**Folding treadmill with desk console**

**Who and why**
- People who work at home in small flats. They want to walk while they work, run after hours, and clear the floor afterwards.

**Use**
- Users up to 120 kg; the deck takes 1.5 times that weight without permanent set
- Running surface at least 450 x 1350 mm
- Top speed at least 14 km/h; incline at least 9%
- Handrails carry 600 N at the grips
- Life: five years at half an hour of running a day

**Desk**
- At least 600 x 320 mm, carrying 150 N
- Level within 3 degrees at every incline
- Powered height, at least 250 mm of travel; lowest setting no more than 950 mm above the belt

**Size and storage**
- In use: at most 2300 x 1000 mm of floor
- Stored: at most 1000 x 1000 mm of floor, 2000 mm high
- One adult folds it with a lift of at most 220 N and moves it
- The stored deck stays up against a 100 N pull at its free end; release takes at most 50 N
- Mass at most 110 kg

**Power, safety, surroundings**
- Household outlet, 120 V, 15 A (NEMA 5-15), frame earthed
- Pulling a safety key stops the belt without relying on software
- UL 1647 and ASTM F2115
- Indoors, 0 to 40 °C, sweat and dust

**Business**
- 10,000 a year
- Retail about USD 1,500; factory cost at most USD 600

**Maker**
- A fitness equipment firm with metal cutting, forming, machining, welding, finishing and assembly in house. Outside suppliers cover castings, plastics, composites, rubber, timber products, textiles, electronics and drives.

# The design

**A desk that must not tilt with the deck**

I size for 1335 N, which is 13% above a 120 kg user. A runner lands with about 2.5 times that, so 3.34 kN is my peak load.

The first choice is what tilts. Lifting the front of the whole machine is simplest, but a 9% slope is 5.1 degrees and the desk may lean by only 3. So the uprights stand on a base that stays flat, and only the deck inclines.

The desk could be a separate board across the handrails, but that is one more thing to store and pay for. Instead the console turns over: it swings 125 degrees from its 55-degree reading position, lands exactly level, and its flat back is the desk. Its shell is 692 mm wide. Metal stops take the load in that position.

Each post holds an actuator with 300 mm of stroke. The posts lean 10 degrees, so the desk rises 295 mm, from 822 to 1117 mm above the belt. The inner uprights are 38.1 x 101.6 mm ovals of 1.6 mm steel, sliding in acetal guides. At full height a load of 670 N on a grip acts about 500 mm behind the guides, which gives 337 Nm. The guides' centres are still 339 mm apart there, so each carries about 1 kN.

**One line for the roller, the hinge and the drive belt**

The deck must fold, incline and be driven. If it hinged anywhere but on the front roller's axis, the roller would move relative to the motor during folding and the drive belt would slacken or stretch. So the hinge line is the roller's axis, and the motor sits on the incline frame that carries this hinge.

Belt drag is about 0.2 x 1335 = 267 N. At 16 km/h that is 1.2 kW, so I buy a 1500 W, 4800 rpm motor. At about 80% efficiency it then draws 1.5 kW, against the 1.8 kW of a 15 A outlet. A 28 mm hub drives an 80 mm pulley on a 50.8 mm roller: 4800 x 28/80 x π x 0.0508 m x 60 = 16.1 km/h.

The incline frame pivots 315 mm ahead of the hinge. One actuator lifts it; two would cost more and need matching. Turning the frame 29 degrees takes about 71 mm of the actuator's 75 and raises the hinge 146 mm. Over the 1415 mm to the rear feet that is 10.3%. The rear feet rock on curved soles and the base rolls back about 90 mm on its four wheels, so nothing scrubs.

With the deck level, the actuator's lever is 148 mm, so the peak load puts 3.34 x 315/148 = 7.1 kN on it, nearer 8 kN with the weight of frame and deck. That load sets the steel here: S355 for the beam, the cheeks and the actuator's lugs, and an 88.9 x 38.1 x 4.76 mm cross tube under the actuator.

**Folded upright, rolled without tipping**

A folded machine is often tipped onto two wheels. At 124 kg, with wheels 750 mm apart and hands 1.2 m up, starting the tip takes 1216 x 0.375/1.2 = 380 N, more than I may ask for lifting the deck. So it rolls level on all four wheels.

The handrails swing up first, and the deck then folds through 97 degrees, just past vertical, against the tray. A damped 600 N gas spring works on a 148 mm lever at the start. That is 89 Nm, or about 55 N less at the user's hands. A sprung latch on the left upright snaps behind a long catch on the deck. The catch runs parallel to the uprights when folded, so the latch engages at any desk height.

**Deck and cushioning**

Two 50.8 x 25.4 x 2 mm side tubes carry an 18 mm MDF platform on eight rubber cushions. Shoulder screws squeeze each cushion by 0.7 mm, so the platform cannot rattle. A 0.8 mm phenolic facing takes the sliding belt. The idler roller tapers by 0.4 mm in radius toward its ends to centre the belt, and two screws tension and track it.

The PP foot rails grow along the platform: 1260 mm x 0.00012 x 20 K = 3 mm. They are fixed at the rear and have slots with 5 mm of travel each way.

**How the pieces are made**

The cost limit favours welded steel tube over aluminium extrusions. Frame tubes are stock inch sections, sawn or bent, drilled in jigs, MIG welded and powder coated. Thin brackets are stamped; the 6.35 mm plates are laser cut.

At 10,000 a year, injection moulds pay for the shells, which asks for even walls of 3 to 3.5 mm, draft and cored bosses. Hood and pan are flame-retardant PP, because they enclose mains parts. The 1.39 m side covers have one section throughout, so they are extruded PVC. The large, shallow cover under the deck is thermoformed from 2 mm sheet. The pulley is moulded in glass-filled nylon and its grooves are turned afterwards.

Motor, controller, actuators, gas spring, bearings, belts, display, switches and fasteners are bought. The safety key holds a reed switch closed, and that switch feeds the coil of the motor relay with no software between.

**Assembly**

The base is welded with its posts, then gets wheels. Uprights, tray, guides and lift actuators go in as one unit, followed by the base covers. The incline frame takes motor, controller and pan. The deck is built around the belt and its rollers, hinged to the incline frame, and the pair is set into the base. Incline actuator, gas spring and hood follow, then handrails with console, the arm covers, the latch and the key.

**Check against the brief**

- Deck at 1.5 times the user: met by calculation. The S235 side tube sees about 120 MPa at its worst rivet-nut hole with the load central, and about 200 MPa with a 120 kg user's 1.5 times all on one foot rail. A proof load will confirm the whole path.
- Running surface: met; 500 mm belt, 1503 mm of it supported.
- Speed and incline: met; 16.1 km/h and 10.3%.
- Handrails: 670 N gives about 115 MPa in the S355 arm where it leaves its rest; to be proof-loaded.
- Desk size, level and height: met; more than 350 mm deep across 600 mm, level by its stops, 295 mm of travel from 822 mm.
- Desk load: to be tested. With 200 N at the edge, each stop takes about 1.4 kN.
- Floor in use: met; 2045 x 898 mm.
- Stored size: met; about 840 x 898 mm and 1.78 m high.
- Folding lift: estimated at 180 to 190 N; to be tested, as is moving it alone on its wheels.
- Latch: release works out at 24 to 32 N. A 100 N pull puts about 225 N on the hook; to be tested.
- Mass: missed. I estimate 124 kg against 110, much of the excess being steel in the base, incline frame, deck and handrails. Thinner tube would shorten the life below, so I ask the buyer whether a machine that rolls may weigh 124 kg and a little more.
- Life: missed for runners of about 30 kg and more. Five years is 5 x 365 x 30 x 160 = 8.8 million steps. I estimate a stress range near 80 MPa at the actuator's cross-tube welds for a 136 kg runner, and 50 MPa for 85 kg. With FAT 80 welds that gives 2 and 8 million steps. For 120 kg, 71 MPa must fall to 49, so the cross tube needs about 1.45 times its section modulus. A tube 50.8 mm high would give that, but it would come within 3 mm of the deck's hangers, which must then be reshaped. The beam takes the same force on a weaker section, so its lug welds must be worked out and kept to 49 MPa too. Both add weight. The deck's side tubes fare worse. Half of a 120 kg runner's 2.94 kN, landing over the third cushion, puts 415 Nm on the left tube at the front end of the latch catch's weld. On 3.5 cm³ that is about 120 MPa, where a weld along a 350 mm attachment, FAT 50, allows only about 30. The catch's weld must leave the tube's underside, and both side tubes need a larger section, still to be worked out. A sample needs an endurance run.
- Power: to be tested. The parts are rated for 120 V, 15 A, but at top speed under a heavy user the motor leaves only about 300 W for everything else, and the controller's power factor raises the current. Below about 0.83 the motor alone would exceed 15 A, so the supplier must state the factor, and a controller that falls short needs power factor correction.
- Earth: missed at the uprights and handrails, the rest to be tested. Incline frame, deck and base are bonded, but the uprights and handrails, which carry only low voltage, slide in plastic guides and have no strap of their own. Each needs one, with slack for its travel. In the right post it must stretch by 300 mm beside the console's coiled cord, and pass a 9 mm grommet that two 4 mm cables nearly fill, so its path has to be worked out.
- Key stop: to be tested; the circuit opens the motor relay without software.
- UL 1647 and ASTM F2115: to be tested. Slots in the pan beside the flywheel would let a finger reach it from below, so there are none, and two walls moulded into the pan leave more than 90 mm to go from the nearest opening. The motor's cooling needs a test with them.
- Temperature, sweat and dust: the foot rails' growth is covered; the rest is to be tested.
- Cost: not costed; the parts and labour must be priced against the USD 600 before release. Stock steel tube, one incline actuator, the turn-over console and friction pivots serve it.

Three hazards remain. The wheels have no brakes, so the folded machine can be pushed along a hard floor. Two need brakes, to be released before the deck inclines, with pedals that reach out through the base covers. Raised handrails have no lock; friction and their 10-degree lean past upright hold them. The folded deck keeps them from falling, but while it is down a pull could drop them on someone, so they need a catch that can be freed from outside the arm covers. The incline actuator is rated to push 6 kN, but the peak on it is 8 kN, so I specify it to hold 10 kN at rest. Its supplier must confirm that. If he can't, a stronger one must replace it, or the deck could drop under a runner.

The model that follows doesn't yet have the stronger cross tube, beam and side tubes, the catch's new weld, the earth straps, the brakes or the handrails' catch, and all of them hold up its release. So do the costing, the suppliers' word on the actuator and on the controller's power factor, and the buyer's answer on weight.

design.py (build123d, millimetres) builds the pieces and their assembly, and ends with product, the parts list, where each made piece names the folder of its shop programs. Its other words: bodies: what moves as one, the first standing still; joins: how the copies of a body hold; joints: a tree, each at 0 in the pose drawn; holds_by: the pair that keeps a setting, or hand, or load; loose: taken away before the rest moves; stops: copies that meet at the end of a range; loops: pins that close a linkage; couples: gears, screws, belts and cables; springs: their two ends; cables: drawn only; order: each copy with the way it comes from, and how far; show: about six seconds of the product at work; in_place: wound, tied or threaded where it sits; carries: the load of its use; yearly: how many are made in a year; spec: the ratings, loads, sizes and flows of such a product; tolerances: datums, sizes and fits that matter, by piece. Part 1 of 3:

FILE: design.py
from functools import cache
from math import acos, asin, atan2, copysign, cos, degrees, hypot, radians, sin, tan

from build123d import *


X, Y, Z = Vector(1, 0, 0), Vector(0, 1, 0), Vector(0, 0, 1)
SIDES = (-1, 1)
CUT, COMMON = Mode.SUBTRACT, Mode.INTERSECT

# Stock: inch sections and gauges
SHEET, PLATE, HEAVY = 3.04, 4.76, 6.35
BASE_BOX = dict(type="box", w=38.1, h=57.15, wall=3, r=4)
CROSS_BOX = dict(type="box", w=38.1, h=38.1, wall=2.4, r=4)
RAM_BOX = dict(type="box", w=88.9, h=38.1, wall=4.76, r=7)
POST_OVAL = dict(type="box", w=57.15, h=139.7, wall=1.6, r=28.5)
UPRIGHT_OVAL = dict(type="box", w=38.1, h=101.6, wall=1.6, r=19)
DECK_BOX = dict(type="box", w=50.8, h=25.4, wall=2, r=4)
INCLINE_BOX = dict(type="box", w=50.8, h=50.8, wall=4.76, r=7)
ARM_BOX = dict(type="box", w=38.1, h=25.4, wall=3, r=4)
GUIDE_BOX = dict(type="box", w=50.8, h=25.4, wall=3, r=4)
REST_BOX = dict(type="box", w=25.4, h=25.4, wall=3, r=4)
TIE_BOX = dict(type="box", w=25.4, h=25.4, wall=1.6, r=3.2)
RIB_BOX = dict(type="box", w=19.05, h=19.05, wall=2, r=3)
PULSE_BOX = dict(type="box", w=25.4, h=19.05, wall=2, r=3)
BEND_R, RIB = 100, 1.8
BAR = dict(type="round", d=19.05)  # bright drawn, h9
SPACER = dict(type="tube", d=25.4, wall=3)
WALL, BIG_WALL = 3, 3.5
PILOT, CLEAR, BOSS, WELL = 3.4, 4.5, 8.4, 10  # for 4.2 mm tapping screws
EYE, EYE_WIDTH, AXLE_HOLE = 10.3, 22.8, 12.4  # for bolts of 10 and 12 mm
EYE_SHOULDER = 30  # the nut seats on it, and leaves the clevis free

# Base and posts
POST_X, POST_Y, LEAN = 411, 1646, 10
WHEEL_D, AXLE_Z = 50, 25
BASE_LOW, BASE_TOP = AXLE_Z - BASE_BOX["w"] / 2, AXLE_Z + BASE_BOX["w"] / 2
BASE_REAR, BASE_FRONT = 1290, 1972
CROSS_YS, RAM_REACH, PAD_HIGH = (1505, 1650, 1950), 20, 3
CLEVIS_GAP, CLEVIS_REACH, CLEVIS_WIDE = 23.4, 34, 38
CLEVIS_SIDE = [(-CLEVIS_WIDE / 2, 0), (CLEVIS_WIDE / 2, 0), (CLEVIS_WIDE / 2, CLEVIS_REACH + 15, 14), (-CLEVIS_WIDE / 2, CLEVIS_REACH + 15, 14)]
WHEEL_YS = (BASE_REAR - CLEVIS_REACH, BASE_FRONT + CLEVIS_REACH)
LEG_ROWS = [(-441, -34, 34, 52), (0, -36, 36, 67)]  # y from the post, left, right, height
TOE_ROWS = [(-54, -36, 36, 66), (399, -35, 35, 66)]
COVER_SEAM = -27
LEG_SCREWS, TOE_SCREWS = (-256, -106), (134, 254)
POST_TOP, UPRIGHT_FOOT, STROKE = 852, 135, 300
GUIDE_LONG, GUIDE_PIN, LIFT_PINS, WIRE_HOLE = 45, (27, 160), (20, 545), 26  # along the post
GROMMET_HOLE, GROMMET_BORE = 12, 9
TRAY_Y, TRAY_Z, TRAY_REAR, TRAY_HIGH, TRAY_FLOOR = 1783, 785, -27, 56, 31
TRAY_TIE_Y, TRAY_SCREWS = 1795, (-280, 0, 280)

# Deck
HINGE_Y, IDLER_Y, ROLLER_Z = 1635, 62, 163
ROLLER_D, ROLLER_BORE, FRONT_LONG, IDLER_LONG = 50.8, 42.8, 604, 590
BEARING_D, BEARING_WIDE = 44.45, 12.7  # inch ball bearing 1635
SEAT_D = BEARING_D - 0.03
BELT_WIDE, BELT_THICK = 500, 1.6
CROWN, CROWN_LONG, SHAFT_LEAD, TAKE_UP = 0.4, 130, 1, 16
BELT_GUIDE_X, BELT_GUIDE_Y, BELT_GUIDE, BELT_GUIDE_SCREWS = BELT_WIDE / 2 + 9, 1300, (30, 50, (42, 42), 1.9), [(19, 12), (19, 38)]
DECK_IN, DECK_TOP, DECK_REAR, DECK_FRONT = 320, ROLLER_Z - GUIDE_BOX["h"] / 2, 54, 1545
DECK_X, DECK_LOW = DECK_IN + DECK_BOX["h"] / 2, DECK_TOP - DECK_BOX["w"]
DECK_CROSS_YS, UNDER_SCREW_X = (300, 700, 1470), 200
PLATFORM_THICK, PLATFORM_TOP, PLATFORM_REAR = 18, ROLLER_Z + ROLLER_D / 2, 100
FACING, HEAD_HOLE, SHOULDER_LONG, NUT_FLANGE, CUSHION_HIGH = 0.8, 22, 36, 1.3, 18
PLATFORM_LOW = PLATFORM_TOP - FACING - PLATFORM_THICK
CUSHION_YS, RAIL_SCREW_X, RAIL_SCREW_YS = (185, 600, 1080, 1500), 295, (140, 560, 1000, 1400)
RAIL_RIM, RAIL_TOP, RAIL_END, RAIL_OUT = 176, 201, 1550, 364
SKIRT_WALL, SKIRT_REAR = 2, 158
RAIL_BOSS_DEEP, BOSS_SLOT, SCREW_SLOT, RAIL_FLOAT = 8, 11.113, 5.556, 5  # slots of 7/16 and 7/32 in
CAP_RIM = RAIL_RIM - 3  # the foot rails sink with the platform
TENSION_X, TENSION_Y, SHIM, END_PLAY = 304, 34, 1.5, 0.5
GUIDE_IN = IDLER_LONG / 2 + SHIM + END_PLAY
KEEL_Z, KEEL_FRONT, FOOT_X, FOOT_Y, FOOT_SCREW = 10, DECK_CROSS_YS[0] - 15, 185, 220, 18
FOOT_TUBE_LOW, LEG_X = KEEL_Z + BIG_WALL, 222
LEG_LOW = FOOT_TUBE_LOW + DECK_BOX["h"]
CAP_SCREWS = [(s * x, y) for s in SIDES for x, y in ((DECK_X, 125), (120, KEEL_FRONT + 7))]
HANGER_X = DECK_X - HEAVY / 2
PULLEY_D, PULLEY_BORE, HUB_D, PULLEY_X, PULLEY_WIDE = 80, ROLLER_D - 0.08, 28, -FRONT_LONG / 2, 24
PJ_PITCH, PJ_ANGLE, PJ_DEEP, PJ_ROOT, PJ_EDGE, PJ_RIBS, PULLEY_NECK = 2.34, 40, 2, 0.5, 3.5, 8, 12  # grooves of section PJ, ISO 9982
PJ_GROOVES = [PJ_EDGE + PJ_PITCH * (k + 0.5) for k in range(PJ_RIBS)]

# Incline frame, hood and pan
PIVOT_Y, PIVOT_Z, INCLINE = CROSS_YS[2], 110, 29
CHEEK_X, HANGER_SLOT = HANGER_X + HEAVY + 3.3, 11.5
BEAM_Y, BEAM_LOW = 1893, 107
MOTOR_Y, MOTOR_Z, MOTOR_X, MOTOR_BOLT_X = 1789.5, 161, -120, 60
SHELF_X, SHELF_Y, CONTROLLER_SCREWS = 277, 1700, (1732, 1856)
RAM_X, RAM_Y, RAM_Z = 90, 1838, 208
SEAM_Z, HOOD_HIGH, PAN_DEEP, HOOD_X, EAR_X, EAR_Y, SCOOP_Y = 135, 102, 50, 369, 270, -62, 37
HOOD_PLAN = [(-HOOD_X, EAR_Y, 10), (HOOD_X, EAR_Y, 10), (HOOD_X, 372, 35), (0, 428, 1500), (-HOOD_X, 372, 35)]
HOOD_SCREW_YS, HOOD_SCREW_Z = (-47, 310), -9
HOOD_TAB_X, HOOD_TAB_LOW, CLIP_THICK = 361, -17, 0.6
SWITCH_X, GLAND_X, EARTH_X, EARTH_Y, DECK_BOND, BASE_BOND = 255, 298, 35, 15, 22, 46
HARNESS_X, HARNESS_Y = 300, 1935  # the cables leave the pan by its pivot
PAN_SCREWS = [(-280, BEAM_Y, BEAM_LOW), (150, BEAM_Y, BEAM_LOW), (MOTOR_X, SHELF_Y + 15, BEAM_LOW - PLATE), (SHELF_X, SHELF_Y + 15, BEAM_LOW - PLATE)]

# Handrails and pulse bar
ARM_Y, ARM_Z, ARM_REAR, ARM_TAIL, ARM_SWING, ARM_SEAM = 1845, 947, -668, 30, 100, 952
ARM_LOW, ARM_TOP, ARM_IN = ARM_Z - ARM_BOX["w"] / 2, ARM_Z + ARM_BOX["w"] / 2, POST_X - ARM_BOX["h"] / 2
ARM_ROWS = [(-682, -57, 15), (-380, -58, 29), (37, -58, 34)]  # y from the axle, inner and outer edge from the post
ARM_ROOF, ARM_SLOPE, ARM_BELLY = 46.5, 0.02, 51
ARM_KNEE, ARM_BEND, ARM_RIBS, ARM_TIE_Y, BRIDGE_SCREWS = -500, 7, (-660, -595, -530, -465, -345), 1777, (-280, 0, 280)
ARM_SCREWS = [(min(0, (y - ARM_KNEE) * tan(radians(ARM_BEND))), y) for y in (-630, -435, -265)]
ARM_PATH = [(0, ARM_TAIL), (0, ARM_KNEE), ((ARM_REAR - ARM_KNEE) * tan(radians(ARM_BEND)), ARM_REAR)]
UPRIGHT_TOP = ARM_LOW - REST_BOX["w"] - SHEET
ARM_WASHER, ARM_SPRING = 6.5, 3.1
HEAD_GAP = ARM_BOX["h"] + 2 * ARM_WASHER
HEAD_SIDE = [(-99, 0), (3, 0), (3, 10, 10), (26, 67, 18), (-20, 67, 18), (-48, 37, 10), (-99, 37, 6)]
PANEL_X, PANEL_Y = 383, 1448
PANEL_Z = ARM_SEAM + ARM_ROOF + (PANEL_Y - ARM_Y) * ARM_SLOPE
PULSE_Y, PULSE_Z, PULSE_HALF, PULSE_END, PULSE_ARCH = 1456, 934, 15, 351, 1500
PULSE_PLAN = [(-PULSE_END, -38, 10), (0, 22, PULSE_ARCH), (PULSE_END, -38, 10), (PULSE_END, 22, 10), (0, 83, PULSE_ARCH + 50), (-PULSE_END, 22, 10)]
PULSE_KNEE, PULSE_BEND, PULSE_TUBE_Z, PULSE_RIBS = 320, 7.5, 1, range(60, 300, 55)
PULSE_PATH = [(-ARM_IN, 0), (-PULSE_KNEE, 0), (0, PULSE_KNEE * tan(radians(PULSE_BEND))), (PULSE_KNEE, 0), (ARM_IN, 0)]
PULSE_SCREWS = [(s * x, y) for s in SIDES for x, y in ((45, 13), (325, -21.5))]
PULSE_TUBE_SCREWS = [(s * 200, (PULSE_KNEE - 200) * tan(radians(PULSE_BEND))) for s in SIDES]
PULSE_TUBE_LOW, PULSE_TUBE_TOP = (PULSE_TUBE_Z + s * PULSE_BOX["h"] / 2 for s in SIDES)
CONTACT_ANGLES = (-7.3, -3.9, 3.9, 7.3)
KEY_WIDE, KEY_DEEP, KEY_NOSE, KEY_WALL, KEY_CORD, CORD_LOW, CLIP_Z, CLIP_SWING = 36, 8, 11, 2.4, 3.5, 400, 767, 88
SEAT_Y, SEAT_HALF, SEAT_SKIN = 6, 9, 1.15  # the key's seat: its floor, the height of its flat, and the wall before the keeper
KEEPER_D, KEEPER_THICK, SENSOR = 16, 1.5, (6, 16, 6)

# Console: x across, y up its face, z toward the user, from its pivot
CONSOLE_Y, CONSOLE_Z, CONSOLE_TILT = 1668, 977, 55
CONSOLE_SWING = 180 - CONSOLE_TILT
CONSOLE_PLAN = [(-346, -56, 14), (0, -84, 2600), (346, -56, 14), (342, 316, 40), (0, 340, 3400), (-342, 316, 40)]
CONSOLE_SEAM, CONSOLE_FACE, BEZEL_FACE, CONSOLE_BACK, GRILLE_HIGH = -23, 16, 21, -35, 40
SCREEN_X, SCREEN_LOW, SCREEN_TOP, SCREEN_FLOOR, KEYS_LOW = 144, 150, 314, 9, 40
RIB_X, RIB_LONG, RIB_SCREWS = 185, 305, (50, 170, 280)
GRILLE_SCREWS = [(s * 136, -36) for s in SIDES] + [(s * 312, -24) for s in SIDES]
BOARD_Y, BOARD_Z, BOARD_SIZE, BOARD_HOLES = 95, 6, (100, 84), (90, 74)
SOCKETS = {"link": (30, -34), "key": (15, -34), "pulse": (0, -34), "right keys": (-14, -34), "left keys": (-24, -34), "fan": (-34, -34), "display": (25, 34), "keypad": (0, 34)}  # on the board
FAN_Y, FAN_HOLES = -41, 32  # 40 mm fan
STOP_R, STOP_ANGLE, PIVOT_LONG = 24, 97, 12
BEARER_X = ARM_IN - HEAVY

# Storage latch
LATCH_X, LATCH_Y, LATCH_Z, LATCH_SWING, LATCH_GAP, SPRING_Y = -372, 1812, 887, 4, 3.55, -42  # a finger's room, 25, stays over the tray
CATCH_X, CATCH_Y, CATCH_LONG, CATCH_DROP, CATCH_PLAY, SPRING_D, SPRING_WIRE = -379, 940, STROKE + 50, 38, 3, 13.5, 2
UPRIGHT_IN = POST_X - UPRIGHT_OVAL["w"] / 2
SPRING_LONG = UPRIGHT_OVAL["w"] - UPRIGHT_OVAL["wall"] + LATCH_GAP

POST_AXIS = Vector(0, sin(radians(LEAN)), cos(radians(LEAN)))
POST_LONG, UPRIGHT_END = ((z - BASE_TOP) / POST_AXIS.Z for z in (POST_TOP, UPRIGHT_TOP))
POST_WIRE, UPRIGHT_WIRE = (0, POST_OVAL["h"] / 2, WIRE_HOLE), (0, UPRIGHT_OVAL["h"] / 2, UPRIGHT_END - 14)
STRUT_FOOT = Vector(0, CROSS_YS[0] - CROSS_BOX["w"] / 2 - CLEVIS_REACH, AXLE_Z)
STRUT_TOP = Vector(0, DECK_CROSS_YS[1], DECK_LOW - CLEVIS_REACH)
RAM_FOOT = Vector(RAM_X, CROSS_YS[1] + RAM_BOX["w"] / 2 + RAM_REACH, AXLE_Z)
RAM_TOP = Vector(RAM_X, RAM_Y, RAM_Z)
TRAY_EDGE = (TRAY_Y + TRAY_REAR + 4.9 - HINGE_Y, TRAY_Z + TRAY_HIGH - 4 - ROLLER_Z)
FOLD = round(90 + degrees(atan2(*TRAY_EDGE) - asin((RAIL_TOP + 4 - ROLLER_Z) / hypot(*TRAY_EDGE))), 2)  # the foot rails meet the tray
CATCH_TILT = radians(90 + LEAN - FOLD)  # folded, the catch runs along the uprights, so the latch holds at any desk height
CATCH = (SHEET / 2 - DECK_X - CATCH_X, CATCH_LONG, [(CATCH_DROP - y * sin(CATCH_TILT)) / cos(CATCH_TILT) for y in (0, CATCH_LONG)], SHEET)


def rect(x0, x1, y0, y1, r=0):
    return [(x0, y0, r), (x1, y0, r), (x1, y1, r), (x0, y1, r)]


def centred(wide, long, r=0, x=0, y=0):
    return rect(x - wide / 2, x + wide / 2, y - long / 2, y + long / 2, r)


def outline(corners, inset=0):
    """A wire through corners (x, y, radius), counter-clockwise, drawn in by inset."""
    points, runs = [Vector(c[0], c[1]) for c in corners], []
    for k, point in enumerate(points):
        a, b = (point - points[k - 1]).normalized(), (points[(k + 1) % len(points)] - point).normalized()
        turn, inward = atan2(a.cross(b).Z, a.dot(b)), Z.cross(a + b).normalized()
        point += inward * inset / cos(turn / 2)
        r = max(corners[k][2] - copysign(1, turn) * inset, 0.5) if any(corners[k][2:]) else 0
        reach, rise = r * tan(abs(turn) / 2), copysign(r / cos(turn / 2) - r, turn)
        runs.append((point - a * reach, point + inward * rise, point + b * reach) if r else (point,))
    edges = []
    for run, following in zip(runs, runs[1:] + runs[:1]):
        edges += [Edge.make_three_point_arc(*run)] if len(run) > 1 else []
        edges.append(Edge.make_line(run[-1], following[0]))
    return Wire(edges)


def section(stock):
    if stock["type"] == "round":
        return Face(Wire.make_circle(stock["d"] / 2))
    if stock["type"] == "tube":
        return Face(Wire.make_circle(stock["d"] / 2), [Wire.make_circle(stock["d"] / 2 - stock["wall"])])
    corners = centred(stock["w"], stock["h"], stock["r"])
    return Face(outline(corners), [outline(corners, stock["wall"])])


def stack(levels, inset=0):
    """A ruled solid through levels (z, corners)."""
    return Solid.make_loft([outline(corners, inset).moved(Pos(0, 0, z)) for z, corners in levels], ruled=True)


def slab(corners, z0, z1, draft=1, edge=0, inset=0):
    """A solid from z0 that narrows by draft toward z1, where its edge is rounded.
    With inset it is the room inside a shell of that wall, and runs past the rim."""
    way = copysign(1, z1 - z0)
    heights = (z0 - way * abs(inset), z1 - way * inset)
    solid = Solid.make_loft([outline(corners, inset + (z - z0) * way * tan(radians(draft))).moved(Pos(0, 0, z)) for z in heights], ruled=True)
    return solid.fillet(edge - inset, solid.faces().sort_by(Axis(Vector(), Z * way))[-1].edges()) if edge > inset and edge else solid


def hull(rows, radii, draft, edge, inset=0):
    """A body over z = 0 through rows (y, left, right, height), with round shoulders and leaning ends."""
    lean, sections = tan(radians(draft)), []
    for k, (y, x0, x1, high) in enumerate(rows):
        end = (k == 0) - (k == len(rows) - 1)
        corners = [(x0 - 9 * lean, -9), (x1 + 9 * lean, -9), (x1 - high * lean, high, radii[1]), (x0 + high * lean, high, radii[0])]
        sections.append(outline(corners, inset).moved(Pos(0, y + end * inset, 0) * Rot(90 - 8 * end, 0, 0)))
    solid = Solid.make_loft(sections)
    faces = solid.faces().sort_by(Axis.Y)
    solid = solid.fillet(edge - inset, [e for face in (faces[0], faces[-1]) for e in face.edges().sort_by(Axis.Z)[1:]])
    return solid if inset else solid.split(Plane.XY)


def peg(x, y, root, tip, d):
    """A drafted boss or screw well, d across at its tip."""
    return Solid.make_cone(d / 2 + abs(tip - root) * tan(radians(1)), d / 2, abs(tip - root), Plane((x, y, root), z_dir=Z * (tip - root)))


def boss(x, y, root, tip, d=BOSS, pilot=PILOT):
    """A screw boss, cored down to the wall that it stands on."""
    core = Solid.make_cone(pilot / 2, pilot / 2 - abs(tip - root) * tan(radians(0.5)), abs(tip - root), Plane((x, y, tip), z_dir=Z * (root - tip)))
    return peg(x, y, root, tip, d).cut(core)


def holes(points, d, depth=None, along=-Z):
    """Holes from these points, in the piece that is being built; right through if no depth is given."""
    with Locations(*[Plane(Vector(p), z_dir=-along) for p in points]):
        Cylinder(d / 2, depth or 400, align=(Align.CENTER, Align.CENTER, Align.MAX if depth else Align.CENTER), mode=CUT)


def plate(corners, thick, *drilled):
    """A flat piece with holes (x, y, d)."""
    with BuildPart() as piece:
        extrude(Face(outline(corners)), thick, dir=Z)
        for x, y, d in drilled:
            holes([(x, y)], d)
    return piece.part


def length(stock, plane, start, end):
    """A length of stock along the plane's normal."""
    return Solid.extrude(plane.offset(start) * section(stock), plane.z_dir * (end - start))


def bent(stock, plane, corners):
    """A tube through these corners, from a plane square to its first leg."""
    with BuildPart() as tube:
        with BuildLine() as path:
            FilletPolyline(*corners, radius=BEND_R)
        sweep(plane * section(stock), path.wire())
    return tube.part


def angle_plate(wide, long, highs, thick, drilled=()):
    """A strip bent once along y: a foot on z = 0, and a web on x = 0 with these heights at its ends."""
    with BuildPart() as piece:
        extrude(Plane.XZ * Face(outline([(0, 0, 2 * thick), (99, 0), (99, thick), (thick, thick, thick), (thick, 99), (0, 99)])), long, dir=Y)
        extrude(Face(outline([(-1, 0), (wide, 0, 4), (wide, long, 4), (-1, long)])), 99, both=True, mode=COMMON)
        extrude(Plane.YZ * Face(outline([(0, -1), (long, -1), (long, highs[1], 4), (0, highs[0], 4)])), 99, both=True, mode=COMMON)
        for point in drilled:
            holes([point], CLEAR)
    return piece.part


def channel(side, gap, hole_at, hole):
    """A strip bent to a U, its back on z = 0; side is the outline (y, z) of each leg."""
    half = gap / 2 + SHEET
    with BuildPart() as piece:
        extrude(Plane.XZ * Face(outline([(-half, 0, 2 * SHEET), (half, 0, 2 * SHEET), (half, 200), (-half, 200)])), 200, both=True)
        extrude(Plane.XZ * Face(outline([(-gap / 2, SHEET, SHEET), (gap / 2, SHEET, SHEET), (gap / 2, 201), (-gap / 2, 201)])), 200, both=True, mode=CUT)
        extrude(Plane.YZ * Face(outline(side)), 50, both=True, mode=COMMON)
        holes([(0, *hole_at)], hole, along=X)
    return piece.part


def level(s):
    """The level plane through the point s up a post's axis, in the post's coordinates."""
    return Plane((0, 0, s), x_dir=X, z_dir=(0, -POST_AXIS.Y, POST_AXIS.Z))


def left(piece):
    return piece.mirror(Plane.YZ)


# ---- Base

def make_base_rail():
    with BuildPart() as rail:
        add(length(BASE_BOX, Plane.ZX, BASE_REAR - POST_Y, BASE_FRONT - POST_Y))
        holes([(0, y, 0) for y in LEG_SCREWS + TOE_SCREWS], CLEAR)
    return rail.part


def make_base_cross(stock=CROSS_BOX):
    with BuildPart() as tube:
        add(length(stock, Plane.YZ, -POST_X + BASE_BOX["h"] / 2, POST_X - BASE_BOX["h"] / 2))
    return tube.part


def make_post():
    with BuildPart() as post:
        add(length(POST_OVAL, Plane.XY, -20, POST_LONG + 20))
        split(bisect_by=level(0))
        split(bisect_by=level(POST_LONG), keep=Keep.BOTTOM)
        holes([(0, 0, LIFT_PINS[0])], 8, along=X)
        holes([POST_WIRE], GROMMET_HOLE, 6, -Y)
    return post.part

def make_post_tie():
    half = POST_X - POST_OVAL["w"] / 2
    with BuildPart() as tube:
        add(length(TIE_BOX, Plane.YZ, -half, half))
        holes([(x, 0, TIE_BOX["h"] / 2) for x in TRAY_SCREWS], PILOT, 4)
    return tube.part


def make_clevis():
    return channel(CLEVIS_SIDE, CLEVIS_GAP, (0, CLEVIS_REACH), EYE)


def make_pivot_lug():  # it straddles its cross tube
    foot, half = BASE_TOP - PIVOT_Z, CROSS_BOX["w"] / 2 + 0.2
    side = [(half, foot), (half, foot - 30, 2), (31, foot - 30, 2), (31, foot, 10), (19, foot + 18, 10), (19, 19, 18)]
    return plate(side + [(-y, *rest) for y, *rest in side[::-1]], HEAVY, (0, 0, 16.5), (0, -BASE_BOND, 5))


def make_foot_lug():  # for the incline actuator's rod, on the front and the top of its cross tube
    y, z = -RAM_REACH, RAM_BOX["h"] / 2
    return plate([(y, -17, 2), (17, -17, 15), (17, 9, 14), (y + 4, z + 19, 20), (y - 55, z + 10, 4), (y - 55, z, 2), (y, z)], SHEET, (0, 0, EYE))

def make_wheel():
    rim, half = WHEEL_D / 2, EYE_WIDTH / 2
    with BuildPart() as wheel:
        with BuildSketch(Plane.XZ):
            Polygon((5.2, 0), (rim, 0), (rim - 0.2, 10), (rim - 3.2, 10), (rim - 3.5, 1.7), (8.6, 1.7), (8.3, half), (5.35, half), align=None)
            mirror(about=Plane.XZ)
        revolve()
    return wheel.part


@cache
def base_cover_body(toe, inset=0):
    return hull(TOE_ROWS if toe else LEG_ROWS, (15, 15), 2, 6, inset)


def base_cover_cuts(toe):
    """Room for the post, the other cover and the cross tubes."""
    slot = slab(centred(POST_OVAL["w"] + 3.5, 151, 29.5, y=4), -1, 70, 0.6)
    notches = [centred(24, stock["w"] + 10, 0, -32, y - POST_Y) for y, stock in zip(CROSS_YS, (CROSS_BOX, RAM_BOX, CROSS_BOX))]
    end = slab(centred(80, 40, y=COVER_SEAM + (-19 if toe else 19)), -1, 70, 0.6)
    return [slot, end] + [slab(c, -1, BASE_BOX["w"] + 12) for c in (notches[1:] if toe else notches[:2])]


def base_cover(toe):
    with BuildPart() as cover:
        add(base_cover_body(toe))
        add(base_cover_body(toe, WALL), mode=CUT)
        add([boss(0, y, 70, BASE_BOX["w"]) & base_cover_body(toe, WALL - 0.5) for y in (TOE_SCREWS if toe else LEG_SCREWS)])
        add(base_cover_cuts(toe), mode=CUT)
    return cover.part


def make_leg_cover():
    return base_cover(False)


def make_toe_cover():
    return base_cover(True)


# ---- Uprights

def make_upright(latched=False):
    half, spring = UPRIGHT_OVAL["w"] / 2, Vector(0, LATCH_Y + SPRING_Y - POST_Y, LATCH_Z + PLATE / 2 - BASE_TOP).rotate(Axis.X, LEAN)
    with BuildPart() as tube:
        add(length(UPRIGHT_OVAL, Plane.XY, UPRIGHT_FOOT, UPRIGHT_END + 20))
        split(bisect_by=level(UPRIGHT_END), keep=Keep.BOTTOM)
        holes([(0, 0, LIFT_PINS[1])], 8, along=X)
        holes([(0, *GUIDE_PIN)], 6, along=X)
        if latched:
            holes([spring + X * half], SPRING_D + 1.5, 4, -X)
        else:
            holes([UPRIGHT_WIRE], GROMMET_HOLE, 6, -Y)  # for the console's cable
    return tube.part


def guide(play, rib_play):
    """A sleeve round the upright, with ribs that reach the post's bore."""
    bore = centred(UPRIGHT_OVAL["w"], UPRIGHT_OVAL["h"], UPRIGHT_OVAL["r"] - 0.1)
    wide, long = (POST_OVAL[k] - 2 * POST_OVAL["wall"] - 2 * rib_play for k in "wh")
    taper = GUIDE_LONG * tan(radians(0.5))
    sleeve = Solid.make_loft([outline(bore, -3 - t).moved(Pos(0, 0, z)) for t, z in ((taper + 0.15, 13), (0, -GUIDE_LONG))], ruled=True)
    room = Solid.make_loft([outline(bore, -play - t).moved(Pos(0, 0, z)) for t, z in ((taper + 0.2, 18), (0, -GUIDE_LONG))], ruled=True)
    ribs = [slab(c, 13, -GUIDE_LONG, 0.5) for c in [centred(3, long)] + [centred(wide, 3, y=y) for y in (-36, 0, 36)]]
    return sleeve, ribs, room


def make_upper_guide():
    sleeve, ribs, room = guide(0.25, 0)
    with BuildPart() as piece:
        add([sleeve, *ribs])
        split(bisect_by=level(0), keep=Keep.BOTTOM)
        add(slab(centred(POST_OVAL["w"] + 1, POST_OVAL["h"] + 1, POST_OVAL["r"]), 20, -20).split(level(0)))
        split(bisect_by=level(0).offset(WALL), keep=Keep.BOTTOM)
        add(room, mode=CUT)
    return piece.part


def make_lower_guide(drilled=True):
    sleeve, ribs, room = guide(0.1, 0.3)
    with BuildPart() as piece:
        add([sleeve, *ribs])
        split(bisect_by=Plane.XY, keep=Keep.BOTTOM)
        add(slab(centred(POST_OVAL["w"] - 4, POST_OVAL["h"] - 4, POST_OVAL["r"] - 2.1), WALL, 0))
        add(room, mode=CUT)
        if drilled:
            holes([(0, -GUIDE_PIN[0], UPRIGHT_FOOT + WALL - GUIDE_PIN[1])], 6, along=X)
    return piece.part


def make_head():
    return channel(HEAD_SIDE, HEAD_GAP, (0, ARM_Z - UPRIGHT_TOP), AXLE_HOLE)


def make_rest():  # the arm lies on it when down, and its tail meets the end when up
    half, swing = ARM_BOX["w"] / 2, radians(ARM_SWING)
    front = ARM_TAIL * cos(swing) - half * sin(swing)
    with BuildPart() as block:
        add(length(REST_BOX, Plane.ZX, HEAD_SIDE[0][0] + 4, front))
    return block.part


@cache
def tray_body(inset=0):
    top = POST_TOP + 2 * WALL - TRAY_Z + 0.2
    beam = [(-POST_X, TRAY_REAR), (POST_X, TRAY_REAR), (POST_X, 70), (0, 135, 1500), (-POST_X, 70)]
    pocket = [(-350, TRAY_REAR + 15, 12), (350, TRAY_REAR + 15, 12), (350, 63, 12), (0, 119, 1450), (-350, 63, 12)]
    collars = [slab(centred(76, 172, 37.5, s * POST_X), 0, top, 1.5, 6, inset) for s in SIDES]
    return slab(beam, 0, TRAY_HIGH, 1, 4, inset).fuse(*collars).cut(slab(pocket, TRAY_HIGH + 1, TRAY_FLOOR + WALL, 5, 5, -inset)).clean()


def tray_cuts():
    y = POST_Y + (POST_TOP + 4 - BASE_TOP) * tan(radians(LEAN)) - TRAY_Y
    return [slab(centred(46, 116, 22.5, s * POST_X, y), TRAY_HIGH, TRAY_HIGH + 25) for s in SIDES]


def make_tray():
    with BuildPart() as tray:
        add(tray_body())
        add([tray_body(WALL), *tray_cuts()], mode=CUT)
        holes([(x, TRAY_TIE_Y - TRAY_Y) for x in TRAY_SCREWS], CLEAR)
    return tray.part


def make_latch_tab():
    return plate(rect(-UPRIGHT_IN - LATCH_X, 9, -14, 14, 3.5), PLATE, (0, 0, 6))


def make_latch():
    wall, tip = -UPRIGHT_IN - LATCH_X, CATCH_X - LATCH_X
    back = wall + LATCH_GAP
    folded = Vector(0, CATCH_Y - HINGE_Y, DECK_LOW - CATCH_DROP - ROLLER_Z).rotate(Axis.X, -FOLD)
    hook = HINGE_Y + folded.Y + (LATCH_Z - ROLLER_Z - folded.Z) * tan(radians(LEAN)) - LATCH_Y - CATCH_PLAY
    tail = [(wall, 15, 2.5), (wall, 7, 2.5), (back, -8, 5)]
    tongue = [(back, SPRING_Y + 3.5), (back - 10, SPRING_Y + 3.5, 2), (back - 10, SPRING_Y - 3.5, 2), (back, SPRING_Y - 3.5)]
    lever = [(back, -70, 20), (tip - 18, -110, 20), (tip - 18, hook - 26, 5), (tip - 4, hook - 26, 4)]
    barb = [(tip + 8, hook - 4, 2), (tip + 8, hook), (tip - 3, hook), (tip - 3, -110, 20), (-2, -50, 20), (12, -12, 10), (12, 15, 8)]
    return plate(tail + tongue + lever + barb, PLATE, (0, 0, 8.3))


def make_latch_spring():
    with BuildPart() as spring:
        with BuildSketch():
            Circle(SPRING_D / 2)
            Circle(SPRING_D / 2 - SPRING_WIRE, mode=CUT)
        extrude(amount=SPRING_LONG)
    return spring.part


# ---- Incline frame

def make_cheek():
    y, z = PIVOT_Y - HINGE_Y, PIVOT_Z - ROLLER_Z
    return plate([(-22, -18, 18), (85, -62, 100), (y + 22, z - 17, 14), (y + 22, 4, 25), (85, 22, 100), (-22, 22, 20)], HEAVY, (0, 0, 16.5), (y, z, 12.5), (140, -26, 36), (195, -28, 32))


def make_beam():
    with BuildPart() as tube:
        add(length(INCLINE_BOX, Plane.YZ, -CHEEK_X, CHEEK_X))
        holes([(x, 0, -INCLINE_BOX["h"] / 2) for x, _, _ in PAN_SCREWS[:2]], 4, 6, Z)
    return tube.part


def make_ram_lug():
    y, z = BEAM_Y - INCLINE_BOX["w"] / 2 - RAM_Y, BEAM_LOW + INCLINE_BOX["h"] - RAM_Z
    return plate([(y - 7, z - 32, 3), (y, z - 32, 2.5), (y, z), (y + 45, z, 2.5), (y + 45, z + 10, 3), (0, 22, 15), (-21, 2, 15)], SHEET, (0, 0, EYE))


def make_cradle():
    with BuildPart() as cradle:
        add(plate(rect(-90, 90, SHELF_Y - MOTOR_Y, BEAM_Y + 15 - MOTOR_Y, 8), PLATE, (0, PAN_SCREWS[2][1] - MOTOR_Y, 4)))
        with BuildSketch(), Locations((-MOTOR_BOLT_X, 0), (MOTOR_BOLT_X, 0)):
            SlotOverall(24, 9, rotation=90)  # the motor slides here to tension its belt
        extrude(amount=PLATE, mode=CUT)
    return cradle.part


def make_shelf():
    return plate(rect(-47, 47, 0, BEAM_Y + 15 - SHELF_Y, 8), PLATE, *[(0, y - SHELF_Y, 4) for y in (PAN_SCREWS[3][1], *CONTROLLER_SCREWS)], *[(s * EARTH_X, EARTH_Y, 5) for s in SIDES])


# ---- Hood and pan, from the hinge line at the height of their seam

def side_view(corners, inset):
    return Solid.extrude(Plane.YZ.offset(-400) * Face(outline(corners, inset)), X * 800)


@cache
def hood_body(inset=0):
    ears = side_view([(-90, -20), (500, -20), (500, HOOD_HIGH + 9), (150, HOOD_HIGH + 9), (-28, 96, 60), (-90, 39)], inset)
    scoop = stack([(z, rect(-EAR_X - z * 0.035, EAR_X + z * 0.035, -99, y)) for z, y in ((-10, SCOOP_Y - 1), (60, SCOOP_Y + 4), (HOOD_HIGH + 10, SCOOP_Y + 62))], -inset)
    return (slab(HOOD_PLAN, 0, HOOD_HIGH, 3, 6, inset) & ears).cut(scoop)


def hood_cuts():
    """Slots for the hangers and arches over the roller."""
    z = ROLLER_Z - SEAM_Z
    arch = [(-28.3, -1), (28.3, -1), (27.3, z + 28, 27), (-27.3, z + 28, 27)]  # too close for a finger
    return [slab(centred(HANGER_SLOT + 1.5, 24, 0, s * DECK_X, EAR_Y + 2), -1, z + 43) for s in SIDES] + [side_view(arch, 0) & slab(centred(2 * EAR_X + 30, 99), -1, 99)]


def make_hood(drilled=True):
    room = [hood_body(BIG_WALL / 2).split(Plane.XY), pan_body(BIG_WALL + CLIP_THICK).split(Plane.XY, Keep.BOTTOM)]
    with BuildPart() as hood:
        add(hood_body())
        add([hood_body(BIG_WALL), *hood_cuts()], mode=CUT)
        for s in SIDES:
            for y in HOOD_SCREW_YS:  # tabs inside the pan's wall
                add([slab(centred(2 * (HOOD_X - HOOD_TAB_X + 1), 16, 0, s * HOOD_X, y + 1), HOOD_HIGH, HOOD_TAB_LOW, 0.5) & half for half in room])
                if drilled:
                    holes([(s * HOOD_X, y, HOOD_SCREW_Z)], 5, 15, X * -s)
    return hood.part


@cache
def pan_body(inset=0):
    ears = side_view([(-90, 20), (-90, -2), (-30, -PAN_DEEP + 6, 30), (30, -PAN_DEEP - 9), (500, -PAN_DEEP - 9), (500, 20)], inset)
    scoop = stack([(z, rect(-EAR_X + z * 0.04, EAR_X - z * 0.04, -99, SCOOP_Y - z * 0.04)) for z in (10, -PAN_DEEP - 10)], -inset)
    return (slab(HOOD_PLAN, 0, -PAN_DEEP, 3, 8, inset) & ears).cut(scoop)


def pan_cuts():
    """Openings for the hangers, the pivot lugs and the incline actuator, and vents under the motor and ahead of the beam."""
    low, y = -PAN_DEEP - 1, PIVOT_Y - HINGE_Y
    windows = [c for s in SIDES for c in (centred(HANGER_SLOT, 160, 0, s * DECK_X, 0), centred(HANGER_SLOT, 74, 0, s * DECK_X, y + 4))] + [rect(RAM_X - 21, RAM_X + 21, 25, 202, 8)]
    vents = [centred(8, 50, 0, x, row - HINGE_Y) for row, first in ((MOTOR_Y + 45, -192), (BEAM_Y + 85, -240)) for x in range(first, 60, 16)]  # none beside the flywheel
    vents += [centred(9, 26, 0, MOTOR_X + s * MOTOR_BOLT_X, MOTOR_Y - HINGE_Y) for s in SIDES]  # for the key in the motor's bolts
    return [slab(c, 1, low) for c in windows] + [slab(c, low + 6, low) for c in vents]


def pan_guards():
    """Walls that keep fingers from the flywheel: one under the cradle, beside the vents, and one beside the left hanger's opening."""
    return [slab(rect(-204.1, -201.9, SHELF_Y - HINGE_Y, BEAM_Y + 15 - HINGE_Y), 1 - PAN_DEEP, BEAM_LOW - PLATE - 1.7 - SEAM_Z, 0.5),
            slab(rect(-319.7, -317.3, 0, 150), 1 - PAN_DEEP, -2, 0.5)]


def pan_wells():
    return [peg(x, y - HINGE_Y, -PAN_DEEP - 1, z - SEAM_Z - WALL, WELL) for x, y, z in PAN_SCREWS]


def inlet(x):
    """A place on the pan's front wall, facing out."""
    (x0, y0, _), (_, y1, _) = HOOD_PLAN[2:4]
    out = Vector(y1 - y0, x0).normalized()
    return Plane(Vector(x, y1 + (y0 - y1) * x / x0, -24) - out * 24 * tan(radians(3)), x_dir=Z.cross(out), z_dir=out - Z * tan(radians(3)))


def make_pan(drilled=True):
    with BuildPart() as pan:
        add(pan_body())
        add([pan_body(BIG_WALL), *pan_cuts()], mode=CUT)
        add([peg(x, y - HINGE_Y, 1 - PAN_DEEP, z - SEAM_Z, WELL + 5) for x, y, z in PAN_SCREWS] + pan_guards())
        add(pan_wells(), mode=CUT)
        holes([(x, y - HINGE_Y) for x, y, _ in PAN_SCREWS], CLEAR)
        holes([(s * HARNESS_X, HARNESS_Y - HINGE_Y) for s in SIDES], 16)
        if drilled:
            for s in SIDES:
                holes([(s * HOOD_X, y, HOOD_SCREW_Z) for y in HOOD_SCREW_YS], CLEAR, 8, X * -s)
            for x, d in ((SWITCH_X, 20.5), (GLAND_X, 16.5)):
                holes([inlet(x).origin + inlet(x).z_dir], d, 8, -inlet(x).z_dir)
    return pan.part


# ---- Deck, from its rear end and the floor

def make_deck_tube():
    with BuildPart() as tube:
        add(length(DECK_BOX, Plane.ZX, 0, DECK_FRONT))
        split(bisect_by=Plane((0, DECK_REAR, 0), z_dir=(0, 1, 1)))
        holes([(0, y, DECK_BOX["w"] / 2) for y in CUSHION_YS], 9, 4)  # for rivet nuts
        holes([(0, CAP_SCREWS[0][1], -DECK_BOX["w"] / 2)], PILOT, 4, Z)
    return tube.part


UNDER_SCREWS = [(s * UNDER_SCREW_X, y + 14) for s in SIDES for y in DECK_CROSS_YS]


def make_deck_cross():
    with BuildPart() as tube:
        add(length(DECK_BOX, Plane.YZ, -DECK_IN, DECK_IN))
        holes([(x, y - DECK_CROSS_YS[0], -DECK_BOX["h"] / 2) for x, y in CAP_SCREWS[1::2] + UNDER_SCREWS[::3]], PILOT, 4, Z)
    return tube.part


def make_foot_tube():  # inside the rear cap: with two legs it carries the deck on its feet
    with BuildPart() as tube:
        add(length(DECK_BOX, Plane.YZ, -LEG_X - 25, LEG_X + 25))
        holes([(x, 0, -DECK_BOX["h"] / 2) for x, _ in FOOT_SCREWS], PILOT, 4, Z)
    return tube.part


def make_rear_leg():
    with BuildPart() as tube:
        add(length(CROSS_BOX, Plane.XY, 0, DECK_LOW - LEG_LOW))
    return tube.part


def make_hanger():
    """The hook that carries the deck's front: it passes under the hood's ear as the deck folds."""
    end, low, top = DECK_FRONT - HINGE_Y, DECK_LOW - ROLLER_Z, DECK_TOP - ROLLER_Z
    return plate([(end - 80, low, 2), (end - 80, low - 10, 3), (-70, -104, 60), (22, -104, 55), (22, 22, 21), (-22, 22, 21), (-22, -80, 8), (-62, -62, 30), (end + 7, top, 4), (end, top), (end, low)],
                 HEAVY, (0, 0, 12.5), (0, -DECK_BOND, 5))


def make_idler_guide():  # the idler's shaft slides in it, drawn back by its screw
    with BuildPart() as tube:
        add(length(GUIDE_BOX, Plane.YZ, GUIDE_IN, DECK_IN + DECK_BOX["h"]))
        holes([(TENSION_X, 0, 0)], 6.6, along=Y)
    return tube.part


def make_catch():
    return angle_plate(*CATCH)


def make_belt_guide():  # under the platform, beside the belt's return run
    return angle_plate(*BELT_GUIDE, BELT_GUIDE_SCREWS)


def make_roller(long, crown=0):
    with BuildPart() as roller:
        with BuildSketch(Plane.XZ):
            half, seat, end = long / 2, long / 2 - BEARING_WIDE, ROLLER_D / 2 - crown
            taper = [(ROLLER_D / 2, half - CROWN_LONG)] if crown else []
            Polygon((ROLLER_BORE / 2, 0), (ROLLER_D / 2, 0), *taper, (end, half - 0.5), (end - 0.5, half), (SEAT_D / 2 + 0.4, half),
                    (SEAT_D / 2, half - 0.4), (SEAT_D / 2, seat), (ROLLER_BORE / 2, seat), align=None)
            mirror(about=Plane.XZ)
        revolve()
    return roller.part


def make_spacer():  # between the front roller's bearing and the hanger
    with BuildPart() as sleeve:
        add(length(SPACER, Plane.XY, 0, HANGER_X - FRONT_LONG / 2 - END_PLAY))
    return sleeve.part


def tapped_bar(half, thread, core, deep, lead=0):
    """A bar with a thread in each end."""
    with BuildPart() as bar:
        add(length(BAR, Plane.YZ, -half, half))
        if lead:
            chamfer(bar.edges().filter_by(GeomType.CIRCLE), lead)
        for s in SIDES:
            holes([(s * half, 0, 0)], thread, deep, X * -s)
            holes([(s * half, 0, 0)], core, deep + 5, X * -s)
    return bar.part


def make_front_shaft():
    return tapped_bar(HANGER_X, 12, 10.2, 17, SHAFT_LEAD)


def make_idler_shaft():
    with BuildPart() as shaft:
        add(length(BAR, Plane.YZ, -DECK_IN, DECK_IN))
        chamfer(shaft.edges().filter_by(GeomType.CIRCLE), SHAFT_LEAD)
        holes([(s * TENSION_X, 0, 0) for s in SIDES], 6, along=Y)
    return shaft.part

def ribbed(deep=PJ_DEEP):
    """The line (depth, z) across a row of PJ grooves, or of a belt's ribs."""
    half = lambda d: PJ_ROOT / 2 + (PJ_DEEP - d) * tan(radians(PJ_ANGLE / 2))
    return [(d, z + s * half(d)) for z in PJ_GROOVES for d, s in ((0, -1), (deep, -1), (deep, 1), (0, 1))]


def make_pulley(stock=0):  # with a neck that the lathe holds it by
    bore, rim = PULLEY_BORE / 2, PULLEY_D / 2
    seat = [(bore - stock, PULLEY_WIDE), (bore - 2 * stock, 0)] if stock else [(bore + 0.6, PULLEY_WIDE), (bore, PULLEY_WIDE - 0.6)]
    grooves = [] if stock else [(rim - deep, z) for deep, z in ribbed()]
    with BuildPart() as pulley:
        with BuildSketch(Plane.XZ):
            Polygon((bore - stock, -PULLEY_NECK), (bore + 3.6, -PULLEY_NECK), (bore + 3.8, 0), (rim + 1.5 * stock, 0), *grooves, (rim + stock / 2, PULLEY_WIDE),
                    (rim - 3.6, PULLEY_WIDE), (rim - 3.9, 3.5), (bore + 3.8, 3.5), (bore + 3.5, PULLEY_WIDE), *seat, align=None)
        revolve()
    return pulley.part


RAIL_SCREWS = [(s * RAIL_SCREW_X, y) for s in SIDES for y in RAIL_SCREW_YS]
CUSHIONS = [(s * DECK_X, y) for s in SIDES for y in CUSHION_YS]
GUIDE_PILOTS = [(s * (BELT_GUIDE_X + x), BELT_GUIDE_Y + y - BELT_GUIDE[1] / 2) for s in SIDES for x, y in BELT_GUIDE_SCREWS]

PLATFORM_PLAN = [(-350, PLATFORM_REAR, 4), (350, PLATFORM_REAR, 4), (350, DECK_FRONT, 4), (260, DECK_FRONT, 8), (260, HINGE_Y - 32, 4), (-260, HINGE_Y - 32, 4), (-260, DECK_FRONT, 8), (-350, DECK_FRONT, 4)]


def rail_slots(wide):
    """The foot rails are fixed at the rear, and grow and shrink forward in slots."""
    with BuildSketch(mode=Mode.PRIVATE) as slots:
        with Locations(*[(x, y) for x, y in RAIL_SCREWS if y > RAIL_SCREW_YS[0]]):
            SlotCenterToCenter(2 * RAIL_FLOAT, wide, rotation=90)
        with Locations(*[(s * RAIL_SCREW_X, RAIL_SCREW_YS[0]) for s in SIDES]):
            Circle(wide / 2)
    return slots.sketch


def make_platform():
    with BuildPart() as board:
        add(plate(PLATFORM_PLAN, PLATFORM_THICK))
        holes(CUSHIONS, 10)
        holes(GUIDE_PILOTS, 3)
        extrude(rail_slots(SCREW_SLOT), PLATFORM_THICK, mode=CUT)
        extrude(Pos(0, 0, PLATFORM_THICK) * rail_slots(BOSS_SLOT), -RAIL_BOSS_DEEP, mode=CUT)
    return board.part


def make_platform_facing():  # the belt's lubricated back slides on it
    with BuildPart() as sheet:
        add(plate(PLATFORM_PLAN, FACING))
        holes(CUSHIONS, HEAD_HOLE)
        extrude(rail_slots(BOSS_SLOT), FACING, mode=CUT)
    return sheet.part


def make_cushion():  # the shoulder screw squeezes it by 0.7
    with BuildPart() as cushion:
        add(slab(centred(25, 50, 5), 0, CUSHION_HIGH))
        holes([(0, 0)], 9)
    return cushion.part


def skirt_profile():
    """The side cover's section (z, x)."""
    w, top, out = SKIRT_WALL, DECK_TOP + SKIRT_WALL, DECK_IN + DECK_BOX["h"] + 1
    return [(DECK_TOP, DECK_IN), (top, DECK_IN), (top, out + 6), (RAIL_RIM - 1, out + 10), (RAIL_RIM - 1, out + 10 + w), (140, out + 4 + w), (DECK_LOW + 1, out + w), (DECK_LOW + 1, out), (140, out + 4), (DECK_TOP, out + 5.7)]


def make_side_cover():
    with BuildPart() as cover:
        extrude(Plane.ZX.offset(SKIRT_REAR) * Face(outline(skirt_profile())), RAIL_END - SKIRT_REAR, dir=Y)
        holes([(DECK_X, y, DECK_TOP + SKIRT_WALL) for y in CUSHION_YS], 15, 4)
    return cover.part


@cache
def foot_rail_body(inset=0):
    plan = [(252, 1, 8), (RAIL_OUT, 1, 14), (RAIL_OUT, RAIL_END, 7), (266, RAIL_END, 7), (266, 146, 3), (252, 138, 8)]
    return slab(plan, RAIL_RIM, RAIL_TOP, 3, 4.5, inset)


def foot_rail_cuts():
    """Room for the platform, for the idler roller drawn right back, and under the lid for the belt to wander."""
    rear, top = IDLER_Y - TAKE_UP - ROLLER_D / 2 - 5, PLATFORM_TOP + 4
    arch = side_view([(rear, RAIL_RIM - 1), (155, RAIL_RIM - 1), (154, top), (rear + 1, top, 15)], 0)
    return [slab(rect(240, 352, PLATFORM_REAR - 1, RAIL_END + 5), RAIL_RIM - 1, PLATFORM_TOP), arch & slab(rect(240, 264, 0, 160), RAIL_RIM - 1, RAIL_TOP)]


def make_foot_rail():  # with the lid of the rear cap in one moulding
    with BuildPart() as rail:
        add(foot_rail_body())
        add([foot_rail_body(BIG_WALL), *foot_rail_cuts()], mode=CUT)
        add([slab(rect(x - 1.2, x + 1.2, 150, RAIL_END - 8), RAIL_TOP - 2, PLATFORM_TOP) for x in (RAIL_SCREW_X + 18, 346)])  # ribs on the platform
        add([boss(RAIL_SCREW_X, y, RAIL_TOP - 3, PLATFORM_TOP - FACING - RAIL_BOSS_DEEP) for y in RAIL_SCREW_YS])
        grooves = [rect(x - 1.5, x + 1.5, 147 + (x - 275) / 5, RAIL_END + 1) for x in range(277, 355, 11)] + [[(269, 143), (356, 160), (356, 164), (269, 147)]]
        add([slab(c, RAIL_TOP + 0.2, RAIL_TOP - 0.9, 20) for c in grooves], mode=CUT)
    return rail.part


@cache
def rear_cap_body(inset=0):
    floor = DECK_LOW - BIG_WALL
    ends = stack([(CAP_RIM + inset, rect(-361, 361, 4, 185, 12)), (140, rect(-356, 356, 20, 183, 12)), (floor + inset, rect(-350, 350, 66 - inset / 2, 180, 12))], inset)
    keel = stack([(DECK_LOW + inset, rect(-278, 278, 64 - inset / 2, KEEL_FRONT, 12)), (KEEL_Z + inset, rect(-254, 254, 160 - inset / 2, KEEL_FRONT - 6, 12))], inset)
    return ends.fuse(keel).clean()


def rear_cap_cuts():
    """The opening under the belt, the open front and the pockets of the idler screws."""
    mouth = [(-252, 190), (-250, 140, 40), (-232, 62, 20), (-195, 36, 60), (195, 36, 60), (232, 62, 20), (250, 140, 40), (252, 190)]
    front = slab(rect(-380, 380, SKIRT_REAR - 3, 330), RAIL_RIM + 1, DECK_LOW)
    pockets = [slab(centred(32, 30, 0, s * TENSION_X, 5), RAIL_RIM + 1, ROLLER_Z - 10, 3) for s in SIDES]
    return [Solid.extrude(Plane.XZ.offset(10) * Face(outline(mouth)), Y * 175), front, *pockets]


FOOT_SCREWS = [(s * FOOT_X + k * FOOT_SCREW, FOOT_Y) for s in SIDES for k in SIDES]


def make_rear_cap():
    with BuildPart() as cap:
        add(rear_cap_body())
        add(slab(rect(-262, 262, KEEL_FRONT - 8, KEEL_FRONT + 15, 3), DECK_LOW, DECK_LOW - BIG_WALL))  # flange under the cross tube
        add([rear_cap_body(BIG_WALL), *rear_cap_cuts()], mode=CUT)
        holes(FOOT_SCREWS + CAP_SCREWS, CLEAR)
    return cap.part


def make_rear_foot():
    """Its sole rocks as the deck inclines, and keeps the load under the foot tube."""
    rise = 46 * tan(radians(7))
    with BuildPart() as foot:
        add(slab(centred(64, 104, 6), KEEL_Z, 0, 8, 2))
        add(side_view([(-60, rise), (-14, 0, 60), (14, 0, 60), (60, rise), (60, KEEL_Z + 1), (-60, KEEL_Z + 1)], 0), mode=COMMON)
        add([peg(s * FOOT_SCREW, 0, -1, KEEL_Z - 4, WELL) for s in SIDES], mode=CUT)
        holes([(s * FOOT_SCREW, 0) for s in SIDES], CLEAR)
    return foot.part


UNDER_WALL, UNDER_PLAN = 2, rect(2 - DECK_IN, DECK_IN - 2, KEEL_FRONT + 18, DECK_CROSS_YS[2] + 27)


def under_ribs(z):
    return [slab(rect(x - 20, x + 20, a + 45, b - 45, 19), z, z + 5, 55) for x in (-250, -120, 120, 250) for a, b in zip(DECK_CROSS_YS, DECK_CROSS_YS[1:])]


def make_under_cover():
    with BuildPart() as cover:
        add([plate(UNDER_PLAN, UNDER_WALL), *under_ribs(UNDER_WALL)])
        add(under_ribs(0), mode=CUT)
        holes(UNDER_SCREWS, 5)
        holes([(0, DECK_CROSS_YS[1])], 50)
    return cover.part


# ---- Handrails, from their axle

def make_arm():  # bent inward, it runs to the grip's tip
    with BuildPart() as tube:
        add(bent(ARM_BOX, Plane.ZX.offset(ARM_TAIL), ARM_PATH))
        holes([(0, 0, 0)], AXLE_HOLE, along=X)
        holes(ARM_SCREWS, CLEAR)
    return tube.part


def make_arm_tie():
    with BuildPart() as tube:
        add(length(TIE_BOX, Plane.YZ, -ARM_IN, ARM_IN))
        holes([(x, 0, 0) for x in BRIDGE_SCREWS], CLEAR)
    return tube.part


STOPS = [(s * STOP_R * sin(radians(STOP_ANGLE)), -STOP_R * cos(radians(STOP_ANGLE))) for s in SIDES]


def make_bearer():
    return plate(rect(-35, 35, -40, 13, 6), HEAVY, (0, 0, 10.3), *[(y, z, 6) for y, z in STOPS])


def make_pulse_tube():  # the pulse bar's core, from arm to arm
    with BuildPart() as tube:
        add(bent(PULSE_BOX, Plane.YZ.offset(-ARM_IN), PULSE_PATH))
        holes([(x, y, -PULSE_BOX["h"] / 2) for x, y in PULSE_TUBE_SCREWS], PILOT, 4, Z)
    return tube.part


@cache
def arm_body(upper, inset=0):
    rows = [(y, x0, x1, (ARM_ROOF if upper else ARM_BELLY) + y * ARM_SLOPE) for y, x0, x1 in ARM_ROWS]
    recess = slab(rect(-90, -49, CONSOLE_Y - ARM_Y - 82, CONSOLE_Y - ARM_Y + 42), 60, -10, 6, inset=-inset)  # beside the console's pivot
    body = hull(rows, (10, 27) if upper else (26, 27), 6, 7, inset).cut(recess)
    return body if upper else body.mirror(Plane.XY)


def arm_cuts(upper):
    """Room for the head and the cross tube; above for the console's bar and cables, below for the latch, the pivot's nut and the pulse bar's tube."""
    way, tie, half = 1 if upper else -1, centred(30, 30, 0, -55, ARM_TIE_Y - ARM_Y), HEAD_GAP / 2 + SHEET + 3.5
    if upper:
        cuts = [(centred(2 * half, 30, 0, 0, 35), 21), (tie, 16), (centred(26, 36, 0, -55, CONSOLE_Y - ARM_Y), CONSOLE_Z + 11 - ARM_SEAM)]
    else:
        opening = [(-half, -108, 15), (half, -108, 15), (half, 60), (-50, 60), (-50, -56, 6), (-half, -56, 6)]
        cuts = [(opening, 60), (tie, 13), (rect(-65, -35, PULSE_Y - ARM_Y - 19, PULSE_Y - ARM_Y + 15), ARM_SEAM + 1 - PULSE_Z - PULSE_TUBE_LOW)]
    return [slab(corners, -way, way * deep) for corners, deep in cuts]


def arm_wells():
    return [peg(x, y, -60, ARM_LOW - ARM_SEAM - WALL, WELL) for x, y in ARM_SCREWS]


def arm_ribs(upper):
    """They carry a cover on the tube."""
    root, tip = (45, ARM_TOP - ARM_SEAM) if upper else (-48, ARM_LOW - ARM_SEAM)
    return [slab(centred(140, RIB, y=y), root, tip, 0.5) & arm_body(upper, WALL - 0.5) for y in ARM_RIBS]


def make_arm_top():
    with BuildPart() as cover:
        add(arm_body(True))
        add([arm_body(True, WALL), *arm_cuts(True)], mode=CUT)
        add([boss(x, y, 50, ARM_TOP - ARM_SEAM) & arm_body(True, WALL - 0.5) for x, y in ARM_SCREWS] + arm_ribs(True))
        holes([(PANEL_X - POST_X, PANEL_Y - ARM_Y + 70, 25)], 10, 20, Z)  # for the key panel's tail
    return cover.part
